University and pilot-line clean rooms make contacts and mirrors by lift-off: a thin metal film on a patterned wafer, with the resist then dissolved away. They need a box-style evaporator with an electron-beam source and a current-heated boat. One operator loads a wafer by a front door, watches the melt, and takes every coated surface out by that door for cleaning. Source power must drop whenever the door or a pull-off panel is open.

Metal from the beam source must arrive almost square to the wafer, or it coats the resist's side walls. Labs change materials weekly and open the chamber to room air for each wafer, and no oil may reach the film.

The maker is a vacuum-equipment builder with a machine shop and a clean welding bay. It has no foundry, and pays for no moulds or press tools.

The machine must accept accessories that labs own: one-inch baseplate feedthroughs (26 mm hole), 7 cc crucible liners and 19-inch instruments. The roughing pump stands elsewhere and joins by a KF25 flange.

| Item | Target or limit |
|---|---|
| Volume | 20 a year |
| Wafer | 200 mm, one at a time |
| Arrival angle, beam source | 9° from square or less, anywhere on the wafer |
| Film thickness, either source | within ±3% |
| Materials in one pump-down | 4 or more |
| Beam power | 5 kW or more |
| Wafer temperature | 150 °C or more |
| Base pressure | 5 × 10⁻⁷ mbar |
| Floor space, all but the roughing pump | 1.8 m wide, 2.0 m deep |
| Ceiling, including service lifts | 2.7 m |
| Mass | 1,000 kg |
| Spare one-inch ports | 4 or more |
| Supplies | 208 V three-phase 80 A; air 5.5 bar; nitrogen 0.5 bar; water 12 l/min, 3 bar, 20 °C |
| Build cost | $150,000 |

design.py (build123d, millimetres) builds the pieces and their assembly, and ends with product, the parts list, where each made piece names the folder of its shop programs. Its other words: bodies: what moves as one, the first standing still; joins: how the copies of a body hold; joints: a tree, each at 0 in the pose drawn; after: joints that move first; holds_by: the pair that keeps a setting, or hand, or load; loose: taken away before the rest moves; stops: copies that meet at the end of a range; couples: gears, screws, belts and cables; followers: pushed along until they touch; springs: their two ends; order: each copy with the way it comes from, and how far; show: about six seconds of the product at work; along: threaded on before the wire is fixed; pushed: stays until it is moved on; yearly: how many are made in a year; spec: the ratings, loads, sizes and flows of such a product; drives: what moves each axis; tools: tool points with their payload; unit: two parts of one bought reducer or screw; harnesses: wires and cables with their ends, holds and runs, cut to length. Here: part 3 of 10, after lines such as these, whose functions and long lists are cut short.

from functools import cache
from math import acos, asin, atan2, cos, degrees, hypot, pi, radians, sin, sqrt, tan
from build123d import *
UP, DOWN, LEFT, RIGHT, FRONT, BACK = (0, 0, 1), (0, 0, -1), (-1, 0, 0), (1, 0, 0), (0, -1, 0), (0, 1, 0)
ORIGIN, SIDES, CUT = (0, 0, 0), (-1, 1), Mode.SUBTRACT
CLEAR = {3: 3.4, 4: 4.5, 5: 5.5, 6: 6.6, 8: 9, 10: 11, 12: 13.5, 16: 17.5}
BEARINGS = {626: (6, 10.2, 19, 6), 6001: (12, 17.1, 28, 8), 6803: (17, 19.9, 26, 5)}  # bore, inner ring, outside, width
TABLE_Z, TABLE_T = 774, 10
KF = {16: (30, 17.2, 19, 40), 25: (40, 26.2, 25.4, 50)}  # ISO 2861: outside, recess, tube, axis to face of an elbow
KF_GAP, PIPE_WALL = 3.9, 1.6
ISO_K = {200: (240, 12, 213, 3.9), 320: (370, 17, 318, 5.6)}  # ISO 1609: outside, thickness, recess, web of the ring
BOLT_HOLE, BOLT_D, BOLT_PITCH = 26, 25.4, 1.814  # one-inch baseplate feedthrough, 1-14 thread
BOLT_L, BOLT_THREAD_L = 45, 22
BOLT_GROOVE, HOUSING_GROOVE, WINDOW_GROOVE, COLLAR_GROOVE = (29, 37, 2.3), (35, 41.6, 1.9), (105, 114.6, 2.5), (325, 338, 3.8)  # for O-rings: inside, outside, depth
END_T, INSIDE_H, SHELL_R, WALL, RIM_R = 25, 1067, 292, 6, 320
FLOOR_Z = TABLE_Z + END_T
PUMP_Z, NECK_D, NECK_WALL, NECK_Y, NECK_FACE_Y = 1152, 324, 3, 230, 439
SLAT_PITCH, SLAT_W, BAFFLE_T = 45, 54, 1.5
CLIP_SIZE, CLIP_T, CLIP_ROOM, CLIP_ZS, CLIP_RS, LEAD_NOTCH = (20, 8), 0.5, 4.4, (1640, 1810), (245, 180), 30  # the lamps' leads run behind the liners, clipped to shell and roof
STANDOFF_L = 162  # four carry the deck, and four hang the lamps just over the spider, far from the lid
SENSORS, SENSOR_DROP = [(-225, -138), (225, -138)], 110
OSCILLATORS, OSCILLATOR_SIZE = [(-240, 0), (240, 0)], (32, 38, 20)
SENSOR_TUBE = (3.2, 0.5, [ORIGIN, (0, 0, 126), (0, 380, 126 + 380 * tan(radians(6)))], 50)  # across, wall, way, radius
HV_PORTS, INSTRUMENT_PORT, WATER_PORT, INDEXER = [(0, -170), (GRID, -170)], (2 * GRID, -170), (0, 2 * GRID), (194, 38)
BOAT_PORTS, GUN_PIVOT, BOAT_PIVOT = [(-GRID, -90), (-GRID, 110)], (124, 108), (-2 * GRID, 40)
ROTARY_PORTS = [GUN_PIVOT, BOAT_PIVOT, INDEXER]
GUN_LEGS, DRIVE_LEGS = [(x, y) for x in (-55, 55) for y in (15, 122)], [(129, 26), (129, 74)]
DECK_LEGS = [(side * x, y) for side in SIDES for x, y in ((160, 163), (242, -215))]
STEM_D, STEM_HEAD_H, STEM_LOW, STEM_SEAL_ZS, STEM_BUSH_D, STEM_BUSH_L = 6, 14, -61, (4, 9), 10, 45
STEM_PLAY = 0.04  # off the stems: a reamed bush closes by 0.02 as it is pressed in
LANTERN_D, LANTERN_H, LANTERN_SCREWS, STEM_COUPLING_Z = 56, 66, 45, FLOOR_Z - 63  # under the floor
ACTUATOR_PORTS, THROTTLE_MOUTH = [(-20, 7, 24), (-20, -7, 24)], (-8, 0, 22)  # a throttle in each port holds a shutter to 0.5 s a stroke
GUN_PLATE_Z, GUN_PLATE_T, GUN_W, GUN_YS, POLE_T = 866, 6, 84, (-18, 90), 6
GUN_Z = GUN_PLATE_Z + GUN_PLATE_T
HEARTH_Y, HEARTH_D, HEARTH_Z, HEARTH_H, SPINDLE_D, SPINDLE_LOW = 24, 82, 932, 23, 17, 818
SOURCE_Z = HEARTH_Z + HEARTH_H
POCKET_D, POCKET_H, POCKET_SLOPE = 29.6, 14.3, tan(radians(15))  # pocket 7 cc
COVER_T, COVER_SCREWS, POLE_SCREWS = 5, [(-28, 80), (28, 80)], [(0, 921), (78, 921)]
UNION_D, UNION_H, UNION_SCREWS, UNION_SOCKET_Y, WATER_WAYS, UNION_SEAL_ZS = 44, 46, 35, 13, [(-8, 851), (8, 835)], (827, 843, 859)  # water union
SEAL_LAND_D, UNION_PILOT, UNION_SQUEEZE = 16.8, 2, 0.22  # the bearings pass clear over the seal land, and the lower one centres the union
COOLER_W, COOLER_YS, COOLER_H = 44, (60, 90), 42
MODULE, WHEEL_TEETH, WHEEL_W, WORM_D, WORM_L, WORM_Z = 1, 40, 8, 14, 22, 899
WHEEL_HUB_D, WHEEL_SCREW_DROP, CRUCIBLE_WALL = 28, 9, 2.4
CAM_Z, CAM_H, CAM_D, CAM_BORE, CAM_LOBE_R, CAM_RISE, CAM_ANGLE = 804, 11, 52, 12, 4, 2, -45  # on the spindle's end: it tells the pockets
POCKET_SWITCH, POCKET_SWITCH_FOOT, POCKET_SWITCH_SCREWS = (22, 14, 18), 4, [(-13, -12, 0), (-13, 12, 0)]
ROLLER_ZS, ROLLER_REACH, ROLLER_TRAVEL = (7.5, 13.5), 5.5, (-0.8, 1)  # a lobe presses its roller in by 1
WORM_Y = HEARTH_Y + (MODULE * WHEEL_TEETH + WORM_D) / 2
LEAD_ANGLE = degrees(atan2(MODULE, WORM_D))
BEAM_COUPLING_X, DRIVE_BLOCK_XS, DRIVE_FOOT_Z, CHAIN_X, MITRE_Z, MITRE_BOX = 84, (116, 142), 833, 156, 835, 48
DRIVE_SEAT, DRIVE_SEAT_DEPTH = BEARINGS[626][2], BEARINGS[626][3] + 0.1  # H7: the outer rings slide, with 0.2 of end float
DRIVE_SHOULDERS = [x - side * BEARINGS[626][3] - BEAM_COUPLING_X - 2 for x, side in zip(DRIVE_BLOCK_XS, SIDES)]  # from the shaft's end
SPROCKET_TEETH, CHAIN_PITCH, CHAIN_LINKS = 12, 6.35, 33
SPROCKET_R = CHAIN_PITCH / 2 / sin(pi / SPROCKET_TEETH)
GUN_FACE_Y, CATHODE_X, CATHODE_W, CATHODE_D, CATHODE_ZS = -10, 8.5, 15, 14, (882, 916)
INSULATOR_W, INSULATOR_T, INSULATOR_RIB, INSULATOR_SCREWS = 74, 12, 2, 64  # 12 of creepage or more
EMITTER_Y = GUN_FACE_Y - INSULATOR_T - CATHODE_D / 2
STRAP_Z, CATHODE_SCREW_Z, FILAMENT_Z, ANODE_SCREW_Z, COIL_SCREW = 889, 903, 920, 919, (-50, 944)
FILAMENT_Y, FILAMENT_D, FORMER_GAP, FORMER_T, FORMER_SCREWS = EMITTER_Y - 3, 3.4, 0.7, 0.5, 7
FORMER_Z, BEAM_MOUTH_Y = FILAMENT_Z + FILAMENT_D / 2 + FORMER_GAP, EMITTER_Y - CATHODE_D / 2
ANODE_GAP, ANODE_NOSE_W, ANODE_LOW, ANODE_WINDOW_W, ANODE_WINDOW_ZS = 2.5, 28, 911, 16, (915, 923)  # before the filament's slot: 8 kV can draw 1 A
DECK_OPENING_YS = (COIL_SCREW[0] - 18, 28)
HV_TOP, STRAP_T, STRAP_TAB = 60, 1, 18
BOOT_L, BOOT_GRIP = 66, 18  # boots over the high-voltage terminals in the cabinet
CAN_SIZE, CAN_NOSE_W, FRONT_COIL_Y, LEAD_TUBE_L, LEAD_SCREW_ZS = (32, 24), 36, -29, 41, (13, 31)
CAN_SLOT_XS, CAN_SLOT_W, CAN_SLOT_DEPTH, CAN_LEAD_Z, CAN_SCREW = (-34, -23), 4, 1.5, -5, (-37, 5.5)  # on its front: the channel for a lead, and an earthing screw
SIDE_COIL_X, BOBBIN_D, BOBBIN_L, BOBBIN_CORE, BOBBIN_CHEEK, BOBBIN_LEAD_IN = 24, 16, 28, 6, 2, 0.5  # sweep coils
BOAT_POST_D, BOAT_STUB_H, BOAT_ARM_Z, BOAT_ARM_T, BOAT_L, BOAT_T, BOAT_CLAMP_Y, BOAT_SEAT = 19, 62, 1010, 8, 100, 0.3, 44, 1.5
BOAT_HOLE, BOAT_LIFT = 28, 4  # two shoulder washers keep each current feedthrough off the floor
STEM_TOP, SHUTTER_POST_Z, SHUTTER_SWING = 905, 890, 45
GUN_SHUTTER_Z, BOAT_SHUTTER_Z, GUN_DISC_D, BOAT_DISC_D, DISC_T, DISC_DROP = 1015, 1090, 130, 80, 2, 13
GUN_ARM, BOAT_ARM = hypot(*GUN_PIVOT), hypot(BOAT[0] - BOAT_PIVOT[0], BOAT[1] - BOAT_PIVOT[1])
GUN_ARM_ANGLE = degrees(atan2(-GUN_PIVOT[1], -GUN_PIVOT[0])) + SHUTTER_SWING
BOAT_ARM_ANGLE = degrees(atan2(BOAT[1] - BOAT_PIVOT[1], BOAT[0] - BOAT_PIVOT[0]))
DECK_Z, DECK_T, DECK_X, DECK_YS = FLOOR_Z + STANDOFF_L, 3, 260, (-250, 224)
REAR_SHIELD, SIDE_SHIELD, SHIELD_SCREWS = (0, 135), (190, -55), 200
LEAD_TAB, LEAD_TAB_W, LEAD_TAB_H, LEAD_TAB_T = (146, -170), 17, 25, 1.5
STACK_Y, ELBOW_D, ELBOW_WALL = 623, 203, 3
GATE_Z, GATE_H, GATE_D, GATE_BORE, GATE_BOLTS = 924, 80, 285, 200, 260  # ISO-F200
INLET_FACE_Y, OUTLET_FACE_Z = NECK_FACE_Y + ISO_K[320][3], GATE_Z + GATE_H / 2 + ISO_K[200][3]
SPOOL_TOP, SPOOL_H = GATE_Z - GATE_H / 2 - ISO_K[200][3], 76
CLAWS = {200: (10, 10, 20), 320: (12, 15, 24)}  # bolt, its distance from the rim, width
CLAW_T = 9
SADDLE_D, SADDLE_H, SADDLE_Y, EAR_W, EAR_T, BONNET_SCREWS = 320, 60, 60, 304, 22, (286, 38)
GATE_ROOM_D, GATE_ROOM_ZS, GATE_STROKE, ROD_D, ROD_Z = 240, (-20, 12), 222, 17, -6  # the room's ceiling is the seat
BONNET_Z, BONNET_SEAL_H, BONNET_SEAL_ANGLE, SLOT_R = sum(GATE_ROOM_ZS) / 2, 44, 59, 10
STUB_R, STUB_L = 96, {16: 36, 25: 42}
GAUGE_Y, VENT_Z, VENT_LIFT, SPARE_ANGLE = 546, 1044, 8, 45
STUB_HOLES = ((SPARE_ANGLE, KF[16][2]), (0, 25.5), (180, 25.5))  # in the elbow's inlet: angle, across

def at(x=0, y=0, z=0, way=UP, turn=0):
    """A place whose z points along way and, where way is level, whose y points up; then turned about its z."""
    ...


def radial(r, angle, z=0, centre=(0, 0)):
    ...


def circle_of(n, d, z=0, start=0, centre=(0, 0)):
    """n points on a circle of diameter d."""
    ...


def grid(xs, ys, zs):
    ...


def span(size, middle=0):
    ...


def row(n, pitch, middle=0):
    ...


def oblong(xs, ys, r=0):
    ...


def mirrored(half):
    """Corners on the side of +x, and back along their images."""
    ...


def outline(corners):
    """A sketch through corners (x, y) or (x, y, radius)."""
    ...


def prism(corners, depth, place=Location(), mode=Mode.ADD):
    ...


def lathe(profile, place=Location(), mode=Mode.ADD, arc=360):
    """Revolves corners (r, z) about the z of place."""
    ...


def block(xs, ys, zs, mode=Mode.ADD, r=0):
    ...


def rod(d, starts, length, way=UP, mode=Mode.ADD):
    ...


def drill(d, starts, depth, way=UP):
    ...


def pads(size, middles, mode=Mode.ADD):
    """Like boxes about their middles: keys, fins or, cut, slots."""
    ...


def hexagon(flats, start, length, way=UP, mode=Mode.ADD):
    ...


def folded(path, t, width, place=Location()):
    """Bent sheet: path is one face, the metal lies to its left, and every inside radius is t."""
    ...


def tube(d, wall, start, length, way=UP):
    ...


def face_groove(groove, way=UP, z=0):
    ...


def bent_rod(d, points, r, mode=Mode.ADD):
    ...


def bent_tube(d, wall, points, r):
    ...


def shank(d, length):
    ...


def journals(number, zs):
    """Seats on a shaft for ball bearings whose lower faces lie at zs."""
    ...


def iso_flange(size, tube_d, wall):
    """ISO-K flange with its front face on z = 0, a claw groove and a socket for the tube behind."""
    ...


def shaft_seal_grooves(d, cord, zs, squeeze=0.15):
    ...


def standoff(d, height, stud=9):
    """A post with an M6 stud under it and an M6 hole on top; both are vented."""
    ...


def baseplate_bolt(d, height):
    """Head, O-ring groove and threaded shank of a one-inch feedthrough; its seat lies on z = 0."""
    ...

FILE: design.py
@cache
def make_crystal_head():
    """Water-cooled sensor on its feedthrough; it hangs with z downward."""
    with BuildPart() as piece:
        baseplate_bolt(40, 8)
        rod(4.8, grid(span(12), [0], [8]), SENSOR_DROP - 24)
        rod(3, (0, 7, 8), SENSOR_DROP - 24)
        rod(30, (0, 0, SENSOR_DROP - 18), 18)
        drill(14.2, (0, 0, SENSOR_DROP), 1, DOWN)  # seat for a crystal 14
        drill(3.2, grid(span(12), [0], [-END_T - 20]), 12)
        drill(2, grid(span(12), [0], [-END_T - 20]), END_T + SENSOR_DROP + 10)
        pads((14, 2, 3), [(0, 0, SENSOR_DROP - 10)], CUT)
    return piece.part


@cache
def make_crystal_oscillator():
    """It has a BNC socket at each end."""
    w, length, h = OSCILLATOR_SIZE
    with BuildPart() as piece:
        block(span(w), span(length), (0, h), r=2)
        rod(12, (0, -length / 2 - 3, h / 2), length + 6, BACK)
        rod(4, grid(span(w - 7), span(length - 7), [h]), 1)
    return piece.part


@cache
def make_crystal():
    with BuildPart() as piece:
        rod(14, ORIGIN, 0.3)
    return piece.part


@cache
def make_sensor_water_tube():
    with BuildPart() as piece:
        bent_tube(*SENSOR_TUBE)
    return piece.part


# ---------------------------------------------------------------- Sources, shutters and shields


@cache
def make_blank_plug():
    with BuildPart() as piece:
        baseplate_bolt(44, 6)
    return piece.part


@cache
def make_high_voltage_feedthrough():
    with BuildPart() as piece:
        baseplate_bolt(40, 10)
        rod(20, (0, 0, -110), 146)
        rod(26, (0, 0, 34), 21)
        hexagon(11, (0, 0, 55), HV_TOP - 55)
        rod(6, (0, 0, -128), 128 + HV_TOP + 10)
    return piece.part


def make_terminal_boot():
    """Pushed over an insulator, it covers stud and clamp and closes round the wire."""
    with BuildPart() as boot:
        lathe([(9.8, 0), (13, 0), (13, BOOT_L - 10), (7.5, BOOT_L), (5, BOOT_L), (5, BOOT_L - 2), (9.8, BOOT_L - 11)])
    return boot.part


@cache
def make_shield_cup():
    with BuildPart() as piece:
        lathe([(20.1, 0), (25.4, 0), (25.4, 35), (23.8, 35), (23.8, 10), (20.1, 10)])
        drill(3, (0, 0, 6), 26, LEFT)
    return piece.part


@cache
def make_instrument_feedthrough():
    with BuildPart() as piece:
        baseplate_bolt(40, 4)
        hexagon(27, (0, 0, 4), 11)
        rod(22, (0, 0, -70), 108)
        rod(2, circle_of(8, 14, 38), 16)
    return piece.part


@cache
def make_water_feedthrough():
    with BuildPart() as piece:
        baseplate_bolt(40, 8)
        for x, _ in WATER_WAYS:
            hexagon(12, (x, 0, 8), 9)
            rod(6.35, (x, 0, -80), 40)
            drill(6.35, (x, 0, 5), 12)
            drill(4.5, (x, 0, -80), 90)
    return piece.part


@cache
def make_stem_housing():
    """Rotary feedthrough with two O-rings on the stem."""
    with BuildPart() as piece:
        baseplate_bolt(42, STEM_HEAD_H)
        drill(STEM_D + 0.6, ORIGIN, STEM_HEAD_H)
        drill(STEM_BUSH_D, ORIGIN, STEM_BUSH_L, DOWN)
        shaft_seal_grooves(STEM_D, 1.5, STEM_SEAL_ZS, 0.2)
        drill(4, grid([0], span(30), [STEM_HEAD_H]), 8.5, DOWN)
    return piece.part


@cache
def make_stem_bush():
    bore, r = STEM_D / 2 + 0.015, STEM_BUSH_D / 2 + 0.015
    with BuildPart() as piece:
        lathe([(bore, 0), (r - 0.4, 0), (r, -1), (r, -STEM_BUSH_L), (bore, -STEM_BUSH_L)])
    return piece.part


@cache
def make_lantern():
    """The housing's nut, which also carries the actuator; z runs down from the chamber's floor."""
    with BuildPart() as piece:
        lathe([(BOLT_D / 2, 0), (LANTERN_D / 2, 0, 1), (LANTERN_D / 2, LANTERN_H, 1), (14, LANTERN_H), (14, 20), (BOLT_D / 2, 20)])
        drill(25, (-LANTERN_D / 2, 0, TABLE_Z - STEM_COUPLING_Z), LANTERN_D, RIGHT)
        drill(4, grid([0], span(LANTERN_SCREWS), [LANTERN_H]), 13, DOWN)
    return piece.part


def stem(top):
    """About the chamber's floor, with a flat for a set screw at each end."""
    r, flat = (STEM_D - STEM_PLAY) / 2, STEM_D / 2 - 0.5
    lathe([(0, STEM_LOW), (r - 0.5, STEM_LOW), (r, STEM_LOW + 1), (r, top - 1), (r - 0.5, top), (0, top)])
    block((flat, r), span(STEM_D), (STEM_LOW, STEM_LOW + 11), CUT)
    block((flat, r), span(STEM_D), (top - 13, top), CUT)


@cache
def make_shutter_stem():
    with BuildPart() as piece:
        stem(STEM_TOP - FLOOR_Z)
    return piece.part


@cache
def make_indexer_stem():
    with BuildPart() as piece:
        stem(STEM_HEAD_H + 14)
    return piece.part


@cache
def make_stem_collar():
    with BuildPart() as piece:
        tube(18, 6, ORIGIN, 9)
        drill(4, (0, 0, 4.5), 9, RIGHT)
    return piece.part


def actuator_flange():
    rod(LANTERN_D, ORIGIN, 6)
    drill(CLEAR[4], grid([0], span(LANTERN_SCREWS), [0]), 6)


def throttle(x, y, z):
    """An elbow for tube 6; its needle, with a lock nut, meters the air that leaves the actuator."""
    mouth = tuple(Vector(x, y, z) + THROTTLE_MOUTH)
    lathe([(0, 0), (4.8, 0), (4.8, 15), (1.5, 15), (1.5, 21), (3, 21), (3, 25, 0.5), (0, 25)], at(x, y, z, LEFT))
    hexagon(8, (x - 15, y, z), 3, LEFT)
    rod(11.5, mouth, 16, DOWN)
    rod(7, mouth, THROTTLE_MOUTH[2], DOWN)
    drill(4, mouth, 14, DOWN)


@cache
def make_shutter_actuator():
    with BuildPart() as piece:
        actuator_flange()
        rod(36, (0, 0, 6), 52)
        block((ACTUATOR_PORTS[0][0], 0), span(26), span(14, ACTUATOR_PORTS[0][2]))
        for port in ACTUATOR_PORTS:
            throttle(*port)
        drill(STEM_D + 0.1, ORIGIN, 20)
    return piece.part


@cache
def make_indexer_motor():
    with BuildPart() as piece:
        actuator_flange()
        rod(36, (0, 0, 6), 36)
        block(span(35), span(35), (42, 84), r=4)
        rod(30, (0, 0, 84), 14)
        drill(STEM_D + 0.1, ORIGIN, 20)
    return piece.part


@cache
def make_mitre_gearbox():
    """About the point where its two shafts cross."""
    half = MITRE_Z - FLOOR_Z - STEM_HEAD_H
    with BuildPart() as piece:
        block(span(MITRE_BOX), span(MITRE_BOX), span(2 * half), r=1.5)
        drill(12.1, (0, 0, -half), half)
        block(span(19), span(14), span(19), CUT)
        drill(STEM_D + 0.1, ORIGIN, MITRE_BOX / 2, LEFT)
        drill(CLEAR[4], grid([0], span(30), [-half]), 2 * half)
        x, y, z = 8 - MITRE_BOX / 2, -MITRE_BOX / 2, 5 - half  # the screw of its cover
        rod(5.5, (x, y, z), 1, FRONT)
        pads((0.8, 1.2, 6), [(x, y - 1, z)], CUT)
    return piece.part

@cache
def make_mitre_input():
    low = FLOOR_Z + STEM_HEAD_H + 0.2 - MITRE_Z
    with BuildPart() as piece:
        lathe([(0, low), (6, low), (6, -6.1), (3, -3.1), (0, -3.1)])
        drill(STEM_D, (0, 0, low), 13.8)
        block((STEM_D / 2 - 0.5, 4), span(4), (low + 1, low + 14))
    return piece.part


@cache
def make_mitre_output():
    r, end = STEM_D / 2, CHAIN_X - 4 - INDEXER[0]
    with BuildPart() as piece:
        lathe([(0, end), (r, end), (r, -9), (6, -9), (6, -6.1), (3, -3.1), (0, -3.1)])
        block((r - 0.5, r), span(STEM_D), (end, end + 15), CUT)
    return piece.part


@cache
def make_sprocket():
    with BuildPart() as piece:
        lathe([(0, -3), (SPROCKET_R - 3, -3), (SPROCKET_R - 3, -1.3), (SPROCKET_R + 1.8, -1.3), (SPROCKET_R + 1.8, 1.3), (SPROCKET_R - 3, 1.3), (SPROCKET_R - 3, 11), (0, 11)])
        drill(3.6, circle_of(SPROCKET_TEETH, 2 * SPROCKET_R, -1.3), 2.6)
        drill(5, circle_of(SPROCKET_TEETH, 2 * SPROCKET_R + 3.6, -1.3), 2.6)
        drill(STEM_D, (0, 0, -3), 14)
        drill(4, (0, 0, 7), 10, RIGHT)
    return piece.part


@cache
def make_chain():
    """Its side plates straddle the teeth; x runs from one sprocket to the other."""
    centres = hypot(WORM_Y - INDEXER[1], WORM_Z - MITRE_Z)
    pitch_line = outline(oblong((-SPROCKET_R, centres + SPROCKET_R), span(2 * SPROCKET_R), SPROCKET_R)).wire()
    pins = [pitch_line @ (k / CHAIN_LINKS) for k in range(CHAIN_LINKS)]
    with BuildPart() as piece:
        for r, width, mode in ((SPROCKET_R + 2.8, 5.6, Mode.ADD), (SPROCKET_R + 2, 3.2, CUT), (SPROCKET_R - 2.95, 5.6, CUT)):
            block((-r, centres + r), span(2 * r), span(width), mode, r)
        for first, second in zip(pins[::2], pins[1::2]):  # outer plates; the odd link is a cranked one
            for z in (-3.5, 2.8):
                prism(oblong((-2.3, CHAIN_PITCH + 2.3), span(4.6), 2.3), 0.7, at(first.X, first.Y, z, turn=degrees(atan2(second.Y - first.Y, second.X - first.X))))
        for side in SIDES:
            rod(2.3, [(pin.X, pin.Y, 2.8 * side) for pin in pins], 1.2, (0, 0, side))
    return piece.part


@cache
def make_drive_leg():
    with BuildPart() as piece:
        standoff(12, DRIVE_FOOT_Z - FLOOR_Z)
    return piece.part


@cache
def make_drive_block():
    """About its shaft, on its left face; its bearings take the chain's pull."""
    width, foot = DRIVE_BLOCK_XS[1] - DRIVE_BLOCK_XS[0], DRIVE_FOOT_Z - WORM_Z
    front, back = DRIVE_LEGS[0][1] - 8 - WORM_Y, DRIVE_LEGS[1][1] + 8 - WORM_Y
    with BuildPart() as piece:
        prism([(front, foot), (back, foot), (back, foot + 11), (12, foot + 11, 6.5), (12, 12), (-12, 12), (-12, foot + 11, 6.5), (front, foot + 11)], width, at(way=RIGHT))
        drill(15, ORIGIN, width, RIGHT)
        for x, way in ((0, RIGHT), (width, LEFT)):
            drill(DRIVE_SEAT, (x, 0, 0), DRIVE_SEAT_DEPTH, way)
        drill(CLEAR[6], [(width / 2, y - WORM_Y, foot) for _, y in DRIVE_LEGS], 11)
    return piece.part


@cache
def make_drive_shaft():
    length, r = CHAIN_X + 11 - BEAM_COUPLING_X - 2, STEM_D / 2
    left, right = DRIVE_SHOULDERS
    with BuildPart() as piece:
        lathe([(0, 0), (r - 0.4, 0), (r, 0.4), (r, left), (3.8, left), (3.8, right), (r, right), (r, length - 0.4), (r - 0.4, length), (0, length)])
        journals(626, (left - BEARINGS[626][3], right))
        block((r - 0.5, r), span(STEM_D), (0, 11), CUT)
        block((r - 0.5, r), span(STEM_D), (length - 9, length), CUT)
    return piece.part


@cache
def make_gun_leg():
    with BuildPart() as piece:
        standoff(12, GUN_PLATE_Z - FLOOR_Z)
    return piece.part


def gun_screws(z=0):
    return grid(span(64), (-4, 78), [z])


def union_screws(z=0):
    return circle_of(3, UNION_SCREWS, z, 30, (0, HEARTH_Y))


def cooler_screws(z=0):
    return grid(span(COOLER_W - 11), (COOLER_YS[0] + 6, COOLER_YS[1] - 6), [z])


@cache
def make_gun_plate():
    with BuildPart() as piece:
        block(span(126), (-12, 130), (0, GUN_PLATE_T), r=3)
        drill(BEARINGS[6803][2], (0, HEARTH_Y, 0), BEARINGS[6803][3] - UNION_PILOT + 0.2)
        block(span(COOLER_W + 2), (COOLER_YS[0] - 1, COOLER_YS[1] + 1), (0, GUN_PLATE_T), CUT, 3)
        drill(23, (0, HEARTH_Y, 0), GUN_PLATE_T)
        drill(CLEAR[6], [(*p, 0) for p in GUN_LEGS], GUN_PLATE_T)
        drill(CLEAR[4], gun_screws(), GUN_PLATE_T)
        drill(4, union_screws(), GUN_PLATE_T)
    return piece.part


@cache
def make_gun_body():
    """Houses worm and wheel; a ledge at the rear carries the cover."""
    deck, top, half, worm = HEARTH_Z - 1 - GUN_Z, SOURCE_Z + 0.5 - GUN_Z, GUN_W / 2, WORM_Z - GUN_Z
    with BuildPart() as piece:
        block(span(GUN_W), (GUN_FACE_Y, GUN_YS[1]), (0, deck))
        block(span(GUN_W), (HEARTH_Y + HEARTH_D / 2 + 3, GUN_YS[1]), (deck, top))
        drill(46, (0, HEARTH_Y, 0), worm + WHEEL_W / 2 + 0.5)
        drill(23, (0, HEARTH_Y, 0), deck)
        drill(BEARINGS[6803][2], (0, HEARTH_Y, deck), BEARINGS[6803][3], DOWN)
        drill(BEARINGS[626][2], (-half, WORM_Y, worm), GUN_W, RIGHT)  # the pole plates keep the bearings in
        drill(6, (-half, HEARTH_Y, worm - WHEEL_SCREW_DROP), half, RIGHT)
        for side in SIDES:
            drill(4, [(side * half, y, z - GUN_Z) for y, z in POLE_SCREWS], 9, (-side, 0, 0))
        drill(4, gun_screws() + cooler_screws(), 12)
        drill(2.5, grid(span(COOLER_W - 11), GUN_YS[1:], [10]), GUN_YS[1] - COOLER_YS[0] - 6, FRONT)  # vents the cooler's screw holes
        drill(4, [(*p, top) for p in COVER_SCREWS], 12, DOWN)
        drill(3, grid(span(INSULATOR_SCREWS), [GUN_FACE_Y], [CATHODE_SCREW_Z - GUN_Z]), 11, BACK)
        drill(4, grid(span(44), [GUN_FACE_Y], [ANODE_SCREW_Z - GUN_Z]), 13, BACK)
    return piece.part


def pocket_profile(wall=0):
    r = POCKET_D / 2 - wall
    return [(0, 0), (r, 0), (r - (POCKET_H - wall) * POCKET_SLOPE, wall - POCKET_H), (0, wall - POCKET_H)]


@cache
def make_hearth():
    """Four pockets over a water space, which the spindle's flange closes."""
    with BuildPart() as piece:
        lathe([(0, 6.5), (35, 6.5), (35, 3), (38.03, 3), (38.03, 0), (HEARTH_D / 2, 0), (HEARTH_D / 2, HEARTH_H), (0, HEARTH_H)])
        for p in circle_of(4, 2 * HEARTH_Y, HEARTH_H, -90):
            lathe(pocket_profile(), Pos(*p), CUT)
    return piece.part


@cache
def make_crucible():
    with BuildPart() as piece:
        lathe(pocket_profile())
        lathe(pocket_profile(CRUCIBLE_WALL), mode=CUT)
    return piece.part


@cache
def make_charge():
    """A slug of the metal to be evaporated; it stands on the crucible's floor."""
    with BuildPart() as piece:
        lathe([(0, 0), (7, 0), (9, 8, 1.5), (0, 8)])
    return piece.part


@cache
def make_hearth_spindle():
    """Water rises in one bore and falls in the other; a weir on the flange sends it round under the pockets."""
    r, land, low, step = SPINDLE_D / 2, SEAL_LAND_D / 2, SPINDLE_LOW - HEARTH_Z, GUN_PLATE_Z - UNION_PILOT - HEARTH_Z
    stub, tip = (CAM_BORE - 0.03) / 2, CAM_Z - HEARTH_Z
    with BuildPart() as piece:
        lathe([(0, tip), (stub - 0.5, tip), (stub, tip + 0.5), (stub, low), (land - 0.8, low), (land, low + 2), (land, step), (r, step), (r, -1), (9.8, -1), (9.8, 0), (38, 0), (38, 3), (0, 3)])
        journals(6803, (step, -1 - BEARINGS[6803][3]))
        block(span(2), span(48), (3, 6.3))
        for x, z in WATER_WAYS:
            drill(5, (x / 2, 0, 3), HEARTH_Z + 6 - z, DOWN)
            drill(4.5, (x / 2, 0, z - HEARTH_Z), r, (x, 0, 0))
            lathe([(0, land - 3), (3, land), (0, land)], at(0, 0, z - HEARTH_Z, (x, 0, 0)), CUT)  # countersunk, to spare the O-rings
        drill(4.2, (-r, 0, WORM_Z - WHEEL_SCREW_DROP - HEARTH_Z), 0.6, RIGHT)  # dimple for the wheel's set screw
        drill(4.2, (-CAM_BORE / 2, 0, tip + CAM_H / 2), 0.6, RIGHT)  # and for the cam's
    return piece.part


def cam_track(lobes):
    with BuildSketch() as track:
        Circle(CAM_D / 2)
        with PolarLocations(CAM_D / 2 + CAM_RISE - CAM_LOBE_R, lobes, CAM_ANGLE):
            Circle(CAM_LOBE_R)
        fillet([corner for corner in track.vertices() if abs(hypot(corner.X, corner.Y) - CAM_D / 2) < 0.01 and abs(corner.Y) > 1], 6)
    return track.sketch


@cache
def make_pocket_cam():
    """The lower track has a lobe for each pocket, the upper one only for the first."""
    with BuildPart() as cam:
        extrude(cam_track(4), amount=CAM_H / 2)
        extrude(cam_track(1), amount=CAM_H)
        drill(CAM_BORE, ORIGIN, CAM_H)
        drill(4, (0, 0, CAM_H / 2), CAM_D / 2, LEFT)
        drill(5, (-CAM_BORE / 2 - 8, 0, CAM_H / 2), CAM_D / 2, LEFT)
    return cam.part


def switch_seat():
    """On the chamber's floor under the face of the pocket switch; x points at the hearth's axis."""
    return at(*radial(CAM_D / 2 + CAM_RISE + ROLLER_REACH, CAM_ANGLE, FLOOR_Z, (0, HEARTH_Y)), turn=CAM_ANGLE + 180)


@cache
def make_pocket_switch():
    """A plunger for each track; slots in its foot set it to the cam."""
    depth, w, h = POCKET_SWITCH
    with BuildPart() as switch:
        block((-depth, 0), span(w), (0, h), r=1)
        block((-depth, 0), span(w + 20), (0, POCKET_SWITCH_FOOT), r=3)
        for x, y, _ in POCKET_SWITCH_SCREWS:
            block(span(CLEAR[4] + 2, x), span(CLEAR[4], y), (0, POCKET_SWITCH_FOOT), CUT, CLEAR[4] / 2)
        drill(3.1, grid([0], [0], ROLLER_ZS), 2, LEFT)
        drill(4.1, grid([ROLLER_TRAVEL[0] - 8.5], [0], ROLLER_ZS), 6 + ROLLER_TRAVEL[1] - ROLLER_TRAVEL[0], RIGHT)
    return switch.part


@cache
def make_switch_roller():
    with BuildPart() as plunger:
        rod(4, (-8.5, 0, 0), 6, RIGHT)
        rod(3, (-2.5, 0, 0), ROLLER_REACH, RIGHT)
        rod(4, (ROLLER_REACH - 2, 0, -1.6), 3.2)
    return plunger.part


def gear_outline(backlash):
    """Involute teeth of 20 degrees, with a gap on +y."""
    pitch_r = MODULE * WHEEL_TEETH / 2
    base_r, root_r = pitch_r * cos(radians(20)), pitch_r - 1.25 * MODULE
    rolled = lambda r: degrees(sqrt(r * r - base_r * base_r) / base_r - acos(base_r / r))
    half = lambda r: degrees((pi * MODULE / 2 - backlash) / 2 / pitch_r) + rolled(pitch_r) - rolled(max(r, base_r))
    with BuildSketch() as sketch:
        with BuildLine():
            for k in range(WHEEL_TEETH):
                middle, after = (90 + 360 * (n + 0.5) / WHEEL_TEETH for n in (k, k + 1))
                flanks = [[radial(r, middle + side * half(r)) for r in (root_r, pitch_r, pitch_r + MODULE)] for side in SIDES]
                ThreePointArc(*flanks[0])
                Line(flanks[0][2], flanks[1][2])
                ThreePointArc(*flanks[1])
                Line(flanks[1][0], radial(root_r, after - half(root_r)))
        make_face()
    return sketch.sketch


@cache
def make_worm_wheel():
    twist = degrees(WHEEL_W * tan(radians(LEAD_ANGLE)) / (MODULE * WHEEL_TEETH / 2))
    with BuildPart() as piece:
        add(Solid.extrude_linear_with_rotation((at(0, 0, -WHEEL_W / 2, turn=-twist / 2) * gear_outline(0.15)).face(), (0, 0, -WHEEL_W / 2), (0, 0, WHEEL_W), twist))
        rod(WHEEL_HUB_D, (0, 0, -WHEEL_W / 2), 10, DOWN)
        drill(SPINDLE_D + 0.02, (0, 0, WHEEL_W / 2), WHEEL_W + 10, DOWN)
        drill(4, (0, 0, -WHEEL_SCREW_DROP), WHEEL_HUB_D / 2, LEFT)
    return piece.part


def worm_groove():
    """One turn of the right-handed groove; the thread's crest crosses +y at z = 0."""
    lead, root, tip, flank = pi * MODULE, WORM_D / 2 - 1.25 * MODULE, WORM_D / 2 + 1.2 * MODULE, tan(radians(20))
    half = lambda r: lead / 4 + 0.04 + (r - WORM_D / 2) * flank
    section = Rot(90, 0, 0) * outline([(root, -half(root)), (tip, -half(tip)), (tip, half(tip)), (root, half(root))])
    return Pos(0, 0, lead / 4) * Solid.sweep(section.face(), Wire([Edge.make_helix(lead, lead, WORM_D / 2)]), is_frenet=True)


@cache
def make_worm():
    r, shoulder, end, tip = STEM_D / 2, GUN_W / 2 - BEARINGS[626][3], BEAM_COUPLING_X - 2, WORM_D / 2 + MODULE
    with BuildPart() as piece:
        lathe([(0, -GUN_W / 2), (r, -GUN_W / 2), (r, -shoulder), (4.5, -shoulder), (4.5, -WORM_L / 2), (tip, -WORM_L / 2), (tip, WORM_L / 2), (4.5, WORM_L / 2), (4.5, shoulder), (r, shoulder), (r, end), (0, end)])
        journals(626, (-GUN_W / 2, shoulder))
        for k in range(-5, 4):
            add(Pos(0, 0, k * pi * MODULE) * worm_groove(), mode=CUT)
        block((r - 0.5, r), span(STEM_D), (end - 11, end), CUT)
    return piece.part


@cache
def make_water_union():
    """Two water galleries between three O-rings; its top lies on z = 0."""
    with BuildPart() as piece:
        tube(UNION_D, (UNION_D - SEAL_LAND_D - 0.2) / 2, ORIGIN, UNION_H, DOWN)
        drill(BEARINGS[6803][2] + 0.03, ORIGIN, UNION_PILOT, DOWN)
        drill(23, ORIGIN, UNION_PILOT + 1, DOWN)
        shaft_seal_grooves(SEAL_LAND_D, 2, [z - GUN_PLATE_Z for z in UNION_SEAL_ZS], UNION_SQUEEZE)
        for x, z in WATER_WAYS:
            drill(24, (0, 0, z - GUN_PLATE_Z - 3.5), 7)
            drill(4.5, (x, 0, z - GUN_PLATE_Z), UNION_D / 2, BACK)
            drill(6.4, (x, UNION_SOCKET_Y, z - GUN_PLATE_Z), UNION_D / 2, BACK)
        drill(CLEAR[4], circle_of(3, UNION_SCREWS, 0, 30), UNION_H, DOWN)
    return piece.part


def gun_water_tube(z):
    """Across, wall, way and radius of a tube that leaves the union at the height z."""
    reach = WATER_PORT[1] - HEARTH_Y - UNION_SOCKET_Y
    return 6.35, 0.9, [ORIGIN, (0, reach, 0), (0, reach, FLOOR_Z + 5 - z)], 15


@cache
def make_gun_supply_tube():
    with BuildPart() as piece:
        bent_tube(*gun_water_tube(WATER_WAYS[0][1]))
    return piece.part


@cache
def make_gun_return_tube():
    with BuildPart() as piece:
        bent_tube(*gun_water_tube(WATER_WAYS[1][1]))
    return piece.part


def make_gun_cooler():
    """Brazed round both water tubes and screwed under the gun's body, it carries off the heat of emitter and cover; its top lies on z = 0."""
    with BuildPart() as cooler:
        block(span(COOLER_W), COOLER_YS, (-COOLER_H, 0), r=3)
        drill(6.4, [(x, COOLER_YS[0], z - GUN_Z) for x, z in WATER_WAYS], COOLER_YS[1] - COOLER_YS[0], BACK)
        drill(CLEAR[4], cooler_screws(), COOLER_H, DOWN)
    return cooler.part


@cache
def make_hearth_cover():
    """Leaves one pocket open to the beam."""
    with BuildPart() as piece:
        block(span(GUN_W), GUN_YS, (0, COVER_T), r=2)
        drill(POCKET_D + 2, ORIGIN, COVER_T)
        block(span(26), (GUN_YS[0], 0), (0, COVER_T), CUT)
        drill(CLEAR[4], [(*p, 0) for p in COVER_SCREWS], COVER_T)
        drill(8.5, [(*p, 2.5) for p in COVER_SCREWS], COVER_T)
    return piece.part


@cache
def make_pole_plate():
    """Lies flat, with the machine's depth along x and its height above the gun plate along y."""
    top, nose = SOURCE_Z + 4 - GUN_Z, COIL_SCREW[0] - CAN_SIZE[0] / 2 - 2
    with BuildPart() as piece:
        prism([(-22, 8, 2), (110, 8, 2), (110, 50, 2), (GUN_YS[1], top, 2), (nose, top, 2), (nose, 40, 2), (-22, 40, 3)], POLE_T)
        drill(CLEAR[4], [(y, z - GUN_Z, 0) for y, z in (*POLE_SCREWS, COIL_SCREW)], POLE_T)
        drill(14, (WORM_Y, WORM_Z - GUN_Z, 0), POLE_T)
    return piece.part


@cache
def make_gun_magnet():
    with BuildPart() as piece:
        block(span(GUN_W), (0, 18), (0, 32))
    return piece.part


def coil_seats():
    """The floors of three bores, which lie round the beam like a horseshoe."""
    return [*[at(x, CAN_SIZE[0] / 2 - BOBBIN_L, 0, BACK) for x in span(2 * SIDE_COIL_X)], at(-BOBBIN_L / 2, FRONT_COIL_Y, 0, RIGHT)]


@cache
def make_coil_can():
    """About its fixing screws; it keeps vapour and stray electrons off the sweep coils."""
    (front, back), (low, top), nose = span(CAN_SIZE[0]), span(CAN_SIZE[1]), FRONT_COIL_Y - 11
    half = [(14, front + 3, 3.5), (14, back), (GUN_W / 2, back), (GUN_W / 2, front), (CAN_NOSE_W / 2, front, 2.75), (CAN_NOSE_W / 2, nose)]
    with BuildPart() as piece:
        prism(mirrored(half), top - low, Pos(0, 0, low))
        prism([(nose, top - 6), (nose + 6, top), (nose, top)], CAN_NOSE_W, at(-CAN_NOSE_W / 2, 0, 0, RIGHT), CUT)
        for seat, deep in zip(coil_seats(), (BOBBIN_L, BOBBIN_L, (CAN_NOSE_W + BOBBIN_L) / 2)):
            lathe([(0, 0), (BOBBIN_D / 2, 0), (BOBBIN_D / 2, deep - BOBBIN_LEAD_IN), (BOBBIN_D / 2 + BOBBIN_LEAD_IN, deep), (0, deep)], seat, CUT)
        drill(3, grid(span(2 * SIDE_COIL_X), [front], [CAN_LEAD_Z]), back - front - BOBBIN_L, BACK)  # for the leads
        block(CAN_SLOT_XS, (front, front + CAN_SLOT_DEPTH), span(CAN_SLOT_W, CAN_LEAD_Z), CUT)
        drill(CAN_SLOT_W, grid(CAN_SLOT_XS, [front], [CAN_LEAD_Z]), CAN_SLOT_DEPTH, BACK)
        drill(4, (CAN_SCREW[0], front, CAN_SCREW[1]), 14, BACK)
        drill(3, (CAN_SCREW[0] + 9, front, 4), back - front - BOBBIN_L, BACK)  # vents the coil's seat
        for side in SIDES:
            drill(4, (side * GUN_W / 2, 0, 0), 8, (-side, 0, 0))
    return piece.part


@cache
def make_coil_core():
    """A bobbin of magnetic stainless steel; its cheeks are pressed into the can."""
    r, core, inner = BOBBIN_D / 2 + 0.015, BOBBIN_CORE / 2, BOBBIN_L - BOBBIN_CHEEK
    with BuildPart() as piece:
        lathe([(0, 0), (r - 0.4, 0), (r, 0.4), (r, BOBBIN_CHEEK), (core, BOBBIN_CHEEK), (core, inner), (r, inner), (r, BOBBIN_L), (0, BOBBIN_L)])
        drill(2.5, (0, -5, 0), BOBBIN_L)
    return piece.part


@cache
def make_sweep_winding():
    with BuildPart() as piece:
        lathe(oblong((BOBBIN_CORE / 2 + 0.05, BOBBIN_D / 2 - 0.5), (BOBBIN_CHEEK + 0.15, BOBBIN_L - BOBBIN_CHEEK - 0.15)))
    return piece.part


@cache
def make_coil_lead_tube():
    """Closes the front bore; its two screws grip the sleeve of the leads."""
    r = BOBBIN_D / 2 + 0.015
    with BuildPart() as piece:
        lathe([(6.5, -3.5), (r - 0.4, -3.5), (r, -3), (r, 0), (10, 0), (10, LEAD_TUBE_L), (4, LEAD_TUBE_L), (4, 0)])
        drill(4, grid([0], [0], LEAD_SCREW_ZS), 10, LEFT)
    return piece.part


@cache
def make_emitter_insulator():
    """Three ribs keep the cathode blocks square and apart, and lengthen the way to the earthed screws."""
    inner, outer = CATHODE_X - CATHODE_W / 2 - 0.05, CATHODE_X + CATHODE_W / 2 + 0.05
    with BuildPart() as insulator:
        block(span(INSULATOR_W), (-17, 9), (0, INSULATOR_T), r=1.5)
        block((-inner, inner), (-17, 9), (0, INSULATOR_T + INSULATOR_RIB))
        for side in SIDES:
            block((side * outer, side * (outer + 4)), (-3, 6), (0, INSULATOR_T + INSULATOR_RIB))
        drill(CLEAR[3], grid(span(INSULATOR_SCREWS), [0], [0]), INSULATOR_T)
        drill(3, grid(span(2 * CATHODE_X), [0], [INSULATOR_T]), 8, DOWN)
    return insulator.part


@cache
def make_cathode_block():
    """Takes a strap below and a leg of the filament on its ledge; the wall behind turns the electrons forward. About its fixing screw."""
    low, ledge, top = (z - CATHODE_SCREW_Z for z in (*CATHODE_ZS, FORMER_Z))
    leg = FILAMENT_Y - EMITTER_Y
    with BuildPart() as cathode:
        block(span(CATHODE_W), span(CATHODE_D), (low, ledge))
        block(span(CATHODE_W), (0, CATHODE_D / 2), (ledge, top))
        drill(CLEAR[3], (0, -CATHODE_D / 2, 0), CATHODE_D, BACK)
        drill(4, (-CATHODE_W / 2, 0, STRAP_Z - CATHODE_SCREW_Z), CATHODE_W, RIGHT)
        drill(4, (-CATHODE_W / 2, leg, ledge - 4), CATHODE_W, RIGHT)
        drill(1.1, (0, leg, ledge), 8, DOWN)
        drill(3, grid(span(FORMER_SCREWS), [CATHODE_D / 4], [top]), 9.5, DOWN)
        drill(1.1, grid(span(FORMER_SCREWS), [CATHODE_D / 2], [top - 8.5]), CATHODE_D / 4, FRONT)  # vents
    return cathode.part


@cache
def make_filament():
    low = CATHODE_ZS[1] - 8 - FILAMENT_Z
    with BuildPart() as piece:
        bent_rod(1, [(-CATHODE_X, 0, low), (-CATHODE_X, 0, 0), (CATHODE_X, 0, 0), (CATHODE_X, 0, low)], 1.5)
        rod(FILAMENT_D, grid(row(7, 1.5, -0.5), [0], [0]), 1, RIGHT)
    return piece.part


@cache
def make_beam_former():
    """A roof at the cathode's voltage, 0.7 over the filament; it lies on the left block and stays clear of the right one."""
    left, right, half = -CATHODE_X - CATHODE_W / 2, CATHODE_W / 2 - CATHODE_X, CATHODE_D / 2
    with BuildPart() as former:
        prism([(left, -half, 1), (-left, -half, 1), (-left, -1, 1), (right, -1, 0.5), (right, half, 1), (left, half, 1)], FORMER_T)
        drill(CLEAR[3], grid(span(FORMER_SCREWS, -CATHODE_X), [CATHODE_D / 4], [0]), FORMER_T)
    return former.part


@cache
def make_anode():
    """It reaches over the beam former and down before the filament; the beam leaves by its window."""
    nose, low = BEAM_MOUTH_Y - ANODE_GAP - 1 - GUN_FACE_Y, ANODE_LOW - ANODE_SCREW_Z
    with BuildPart() as piece:
        folded([(0, -5), (0, 9), (nose, 9), (nose, low)], 1, 54, at(-27, 0, 0, RIGHT))
        prism(mirrored([(27, 0), (27, nose + 12), (ANODE_NOSE_W / 2, nose + 5), (ANODE_NOSE_W / 2, nose)]), 9 - low, Pos(0, 0, low), Mode.INTERSECT)
        prism(oblong(span(ANODE_WINDOW_W), [z - ANODE_SCREW_Z for z in ANODE_WINDOW_ZS], 1.5), 1, at(0, nose + 1, 0, FRONT), CUT)
        drill(CLEAR[4], grid(span(44), [0], [0]), 1, FRONT)
    return piece.part


def strap(side, port, jog):
    """About its feedthrough's stud: a tab lies on the stud, and the strip runs on edge to a cathode block."""
    face, reach, rise = side * (CATHODE_X + CATHODE_W / 2) - port[0] + (side > 0) * STRAP_T, EMITTER_Y - port[1], STRAP_Z - FLOOR_Z - HV_TOP
    start = -STRAP_TAB if jog else face
    folded([(start, -11), *([(start, 22), (face, reach - 26)] if jog else []), (face, reach + 4.5)], STRAP_T, rise + 7, Pos(0, 0, 2))
    prism([(-12, 22), (20, 22), (reach - 30, rise + 9), (reach + 7, rise + 9), (reach + 7, 60), (-12, 60)], 240, at(-120, 0, 0, RIGHT), CUT)
    prism([(24, 0), (24, 2), (reach - 30, rise - 11), (reach + 7, rise - 11), (reach + 7, 0)], 240, at(-120, 0, 0, RIGHT), CUT)
    folded([(start - STRAP_T, 4), (start - STRAP_T, 0), (11, 0)], STRAP_T, 22, at(0, 11, 0, FRONT))
    drill(CLEAR[6], ORIGIN, STRAP_T)
    drill(CLEAR[4], (face, reach, rise), STRAP_T, LEFT)


@cache
def make_left_strap():
    with BuildPart() as piece:
        strap(-1, HV_PORTS[0], False)
    return piece.part


@cache
def make_right_strap():
    with BuildPart() as piece:
        strap(1, HV_PORTS[1], True)
    return piece.part


@cache
def make_boat_feedthrough():
    with BuildPart() as piece:
        lathe([*shank(BOLT_D, BOLT_L)[:-1], (BOLT_D / 2, BOAT_LIFT), (19.5, BOAT_LIFT), (19.5, 14.5), (19, 15), (0, 15)])
        face_groove(BOLT_GROOVE, z=BOAT_LIFT)
        rod(BOAT_POST_D, (0, 0, -95), 95 + BOAT_STUB_H)
        rod(10, (0, 0, BOAT_STUB_H), 14)
        tube(6.35, 1, grid(span(9), [0], [-125]), 30)
    return piece.part


def make_feedthrough_insulator():
    """About the face that lies on the floor; its shoulder lines the hole."""
    bore, r, (_, groove, depth) = BOLT_D / 2 + 0.1, BOAT_HOLE / 2 - 0.1, BOLT_GROOVE
    with BuildPart() as washer:
        lathe([(bore, 0.5 - END_T / 2), (r, 0.5 - END_T / 2), (r, depth), (groove / 2, depth), (groove / 2, 0), (22, 0), (22, BOAT_LIFT), (bore, BOAT_LIFT)])
    return washer.part


@cache
def make_boat_post():
    height = BOAT_ARM_Z - FLOOR_Z - BOAT_STUB_H
    with BuildPart() as piece:
        rod(BOAT_POST_D, ORIGIN, height)
        drill(10, ORIGIN, 19)
        drill(8, (0, 0, height), 26, DOWN)
        drill(2, grid([0], [0], (18, height - 25.2)), BOAT_POST_D, BACK)
    return piece.part


@cache
def make_boat_arm():
    with BuildPart() as piece:
        block(span(22), (-11, BOAT_CLAMP_Y + 18), (0, BOAT_ARM_T), r=2)
        block(span(14.1), (BOAT_CLAMP_Y + 5.95, BOAT_CLAMP_Y + 24), (BOAT_ARM_T - BOAT_SEAT, BOAT_ARM_T), CUT, 2)
        drill(CLEAR[8], ORIGIN, BOAT_ARM_T)
        drill(5, (0, BOAT_CLAMP_Y, 0), BOAT_ARM_T)
    return piece.part


@cache
def make_boat_clamp():
    """Its heel stands on the arm, and its toe presses the boat."""
    with BuildPart() as piece:
        block(span(22), (-12, 18), (0, 6), r=2)
        block(span(22), (-7, 18), (0, 0.5), CUT)
        block(span(13), (8, 18), (BOAT_T - BOAT_SEAT, 1), r=1)
        drill(CLEAR[5], ORIGIN, 6)
    return piece.part


@cache
def make_boat():
    with BuildPart() as piece:
        block(span(14), span(BOAT_L), (0, BOAT_T), r=2)
        block(span(11), span(44), (-3, 0), r=5)
        block(span(11 - 2 * BOAT_T), span(44 - 2 * BOAT_T), (BOAT_T - 3, BOAT_T), CUT, 5 - BOAT_T)
    return piece.part


def shutter_post(arm_z, angle):
    """Clamps on the stem's flat below; the arm passes through its head at angle."""
    arm = arm_z - SHUTTER_POST_Z
    lathe([(0, 0), (7, 0), (7, arm + 11, 1), (0, arm + 11)])
    drill(STEM_D + 0.02, ORIGIN, STEM_TOP - SHUTTER_POST_Z)
    drill(4, (0, 0, 8), 7, RIGHT)
    drill(6.1, radial(-7, angle, arm), 14, radial(1, angle))
    drill(5, (0, 0, arm), 11)


@cache
def make_gun_shutter_post():
    with BuildPart() as piece:
        shutter_post(GUN_SHUTTER_Z, GUN_ARM_ANGLE)
    return piece.part


@cache
def make_boat_shutter_post():
    with BuildPart() as piece:
        shutter_post(BOAT_SHUTTER_Z, BOAT_ARM_ANGLE)
    return piece.part


@cache
def make_gun_shutter_arm():
    with BuildPart() as piece:
        rod(6, (-12, 0, 0), GUN_ARM + 26, RIGHT)
    return piece.part


@cache
def make_boat_shutter_arm():
    with BuildPart() as piece:
        rod(6, (-12, 0, 0), BOAT_ARM + 26, RIGHT)
    return piece.part


@cache
def make_shutter_hub():
    with BuildPart() as piece:
        lathe([(0, -DISC_DROP - DISC_T), (4.95, -DISC_DROP - DISC_T), (4.95, -DISC_DROP), (13, -DISC_DROP), (13, 11, 1), (0, 11)])
        drill(6.1, (-13, 0, 0), 26, RIGHT)
        drill(5, ORIGIN, 11)
    return piece.part


@cache
def make_gun_shutter_disc():
    with BuildPart() as piece:
        tube(GUN_DISC_D, GUN_DISC_D / 2 - 5, ORIGIN, DISC_T)
    return piece.part


@cache
def make_boat_shutter_disc():
    with BuildPart() as piece:
        tube(BOAT_DISC_D, BOAT_DISC_D / 2 - 5, ORIGIN, DISC_T)
    return piece.part


@cache
def make_long_standoff():
    with BuildPart() as piece:
        standoff(10, STANDOFF_L)
    return piece.part


def shield_screws(z):
    return grid(span(SHIELD_SCREWS, REAR_SHIELD[0]), [REAR_SHIELD[1] + 12], [z]) + grid([SIDE_SHIELD[0] + 12], span(SHIELD_SCREWS, SIDE_SHIELD[1]), [z])


@cache
def make_deck():
    """Keeps vapour and flakes off the feedthroughs."""
    with BuildPart() as piece:
        prism([(-DECK_X, DECK_YS[0], 5), (DECK_X, DECK_YS[0], 5), (DECK_X, DECK_YS[1], 190), (-DECK_X, DECK_YS[1], 190)], DECK_T)
        block(span(60), DECK_OPENING_YS, (0, DECK_T), CUT, 12)
        drill(30, [(*p, 0) for p in BOAT_PORTS], DECK_T)
        drill(18, [(*p, 0) for p in ROTARY_PORTS[:2]], DECK_T)
        drill(CLEAR[6], [(*p, 0) for p in DECK_LEGS], DECK_T)
        drill(5, shield_screws(0), DECK_T)
    return piece.part


@cache
def make_lead_tab():
    """It hangs under a sheet, and leads are tied to it with wire."""
    half = LEAD_TAB_W / 2
    with BuildPart() as piece:
        folded([(15, 0), (0, 0), (0, -LEAD_TAB_H)], LEAD_TAB_T, LEAD_TAB_W, at(-half, 0, 0, RIGHT))
        for side in SIDES:
            prism([(side * half, 4 - LEAD_TAB_H), (side * half, -LEAD_TAB_H), (side * (half - 4), -LEAD_TAB_H)], LEAD_TAB_T, at(0, LEAD_TAB_T, 0, FRONT), CUT)
        drill(7, (0, 0, half - LEAD_TAB_H), LEAD_TAB_T, BACK)
    return piece.part

@cache
def make_lead_clip():
    """A saddle that is spot-welded to the chamber; the leads run through it along y."""
    foot, half, top = CLIP_SIZE[0] / 2, CLIP_ROOM / 2, CLIP_ROOM
    with BuildPart() as clip:
        folded([(-foot, 0), (-half, 0), (-half, top), (half, top), (half, 0), (foot, 0)], CLIP_T, CLIP_SIZE[1], at(0, CLIP_SIZE[1] / 2, 0, FRONT))
    return clip.part


def shield(length, height):
    folded([(0, height), (0, 0), (22, 0)], BAFFLE_T, length, at(-length / 2, 0, 0, RIGHT))
    drill(CLEAR[5], grid(span(SHIELD_SCREWS), [12], [0]), BAFFLE_T)


@cache
def make_rear_shield():
    with BuildPart() as piece:
        shield(276, 87)
    return piece.part


@cache
def make_side_shield():
    with BuildPart() as piece:
        shield(360, 120)
    return piece.part


# ---------------------------------------------------------------- Pump stack, roughing line and gauges


@cache
def make_iso_ring(size):
    """Centring ring with its O-ring squeezed flat, about its middle plane."""
    _, _, recess, web = ISO_K[size]
    lip, half = recess / 2 - 0.15, web / 2
    with BuildPart() as piece:
        lathe([(lip - 3, -half - 2), (lip, -half - 2), (lip, -half), (lip + 11, -half), (lip + 11, half), (lip, half), (lip, half + 2), (lip - 3, half + 2)])
    return piece.part


@cache
def make_claw(size, heel, hole):
    """About its bolt, with z = 0 on the flange's back; its tooth lies toward -x in the claw groove."""
    _, off, width = CLAWS[size]
    with BuildPart() as piece:
        prism([(-off - 7, -2), (-off - 3, -2), (-off - 3, 0.2), (0.5 - off, 0.2), (0.5 - off, -heel), (width / 2, -heel), (width / 2, CLAW_T, 1), (-off - 2, CLAW_T), (-off - 7, 4)], width, at(0, width / 2, 0, FRONT))
        drill(hole, (0, 0, -heel), heel + CLAW_T)
    return piece.part


@cache
def make_reducing_flange():
    with BuildPart() as piece:
        iso_flange(320, ELBOW_D, ELBOW_WALL)
    return piece.part


def mitred_leg(length):
    """Runs down z from the mitre's middle; the long side lies toward +y."""
    tube(ELBOW_D, ELBOW_WALL, (0, 0, -length), length + ELBOW_D)
    prism([(-ELBOW_D, -ELBOW_D), (ELBOW_D, ELBOW_D), (-ELBOW_D, ELBOW_D)], 2 * ELBOW_D, at(-ELBOW_D, 0, 0, RIGHT), CUT)


@cache
def make_elbow_inlet():
    with BuildPart() as piece:
        mitred_leg(STACK_Y - INLET_FACE_Y - ISO_K[320][1] + 4)
        for angle, d in STUB_HOLES:
            drill(d, (0, 0, GAUGE_Y - STACK_Y), ELBOW_D, radial(1, angle))
    return piece.part


@cache
def make_elbow_outlet():
    with BuildPart() as piece:
        mitred_leg(PUMP_Z - OUTLET_FACE_Z - ISO_K[200][1] + 4)
        drill(KF[16][2], (-ELBOW_D, 0, VENT_Z - PUMP_Z), 2 * ELBOW_D, RIGHT)
    return piece.part


@cache
def make_stack_flange():
    with BuildPart() as piece:
        iso_flange(200, ELBOW_D, ELBOW_WALL)
    return piece.part


@cache
def make_spool_tube():
    with BuildPart() as piece:
        tube(ELBOW_D, ELBOW_WALL, ORIGIN, SPOOL_H - 2 * (ISO_K[200][1] - 4))
    return piece.part


def kf_end(size, place, length):
    """Solid KF flange with its face on z = 0 of place, and its tube behind."""
    d, _, pipe, _ = KF[size]
    lathe([(0, 0), (d / 2, 0), (d / 2, -3), (pipe / 2, -3 - (d - pipe) / 2 * tan(radians(15))), (pipe / 2, -length), (0, -length)], place)


def kf_bore(size, place, length, bore=None):
    """The recess for the centring ring, and the passage behind it."""
    _, recess, pipe, _ = KF[size]
    r = (bore or pipe - 2 * PIPE_WALL) / 2
    lathe([(0, 0), (recess / 2, 0), (recess / 2, -2.5), *([(r, -2.5), (r, -length)] if length > 2.5 else []), (0, -length)], place, CUT)


@cache
def make_kf25_stub():
    with BuildPart() as piece:
        kf_end(25, at(), STUB_L[25])
        kf_bore(25, at(), STUB_L[25])
    return piece.part


@cache
def make_kf16_stub():
    with BuildPart() as piece:
        kf_end(16, at(), STUB_L[16])
        kf_bore(16, at(), STUB_L[16])
    return piece.part


def round_the_slot(d, r, mode=Mode.ADD):
    """A cord round the gate's slot, on a cylinder of radius r about the bore."""
    zs = span(BONNET_SEAL_H, BONNET_Z)
    with BuildLine() as path:
        for z in zs:
            ThreePointArc(*[radial(r, angle, z) for angle in row(3, BONNET_SEAL_ANGLE, 90)])
        for side in SIDES:
            near = radial(r, 90 + side * BONNET_SEAL_ANGLE)[:2]
            far = radial(7, 90 + side * (BONNET_SEAL_ANGLE + 90), 0, near)[:2]
            FilletPolyline((*near, zs[0]), (*far, zs[0]), (*far, zs[1]), (*near, zs[1]), radius=6)
    with BuildSketch(Plane(path.wire() @ 0, z_dir=path.wire() % 0)) as cord:
        Circle(d / 2)
    sweep(cord.sketch, path.wire(), mode=mode)


@cache
def make_gate_valve_body():
    """The gate enters by a slot at the rear, and rises against the ceiling of a turned room."""
    half = GATE_H / 2
    with BuildPart() as piece:
        with BuildSketch(Plane.XY.offset(BONNET_Z)) as ears:
            Circle(GATE_D / 2)
            with Locations((0, SADDLE_Y - 13.5)):
                Rectangle(EAR_W, 26)
            fillet([corner for corner in ears.vertices() if corner.Y > 1], 6)
        extrude(amount=SADDLE_H / 2, both=True)
        rod(GATE_D, (0, 0, -half), GATE_H)
        drill(GATE_BORE, (0, 0, -half), GATE_H)
        lathe(oblong((0, GATE_ROOM_D / 2), GATE_ROOM_ZS), mode=CUT)
        prism(gate_slot(BONNET_Z), GATE_D, at(0, 5, 0, BACK), CUT)
        round_the_slot(5, GATE_D / 2 + 0.2, CUT)
        for side in SIDES:
            drill(ISO_K[200][2], (0, 0, side * half), 4.5, (0, 0, -side))
            drill(10, circle_of(12, GATE_BOLTS, side * half, 15), 15, (0, 0, -side))
        drill(8, bonnet_screws(SADDLE_Y - 0.5), 17, FRONT)
        drill(6, (0, GATE_D / 2, half - 7), 8, FRONT)
    return piece.part


def bonnet_screws(y, z=BONNET_Z):
    return grid(span(BONNET_SCREWS[0]), [y], span(BONNET_SCREWS[1], z))


def gate_slot(z):
    return oblong(span(GATE_ROOM_D), span(GATE_ROOM_ZS[1] - GATE_ROOM_ZS[0], z), SLOT_R)
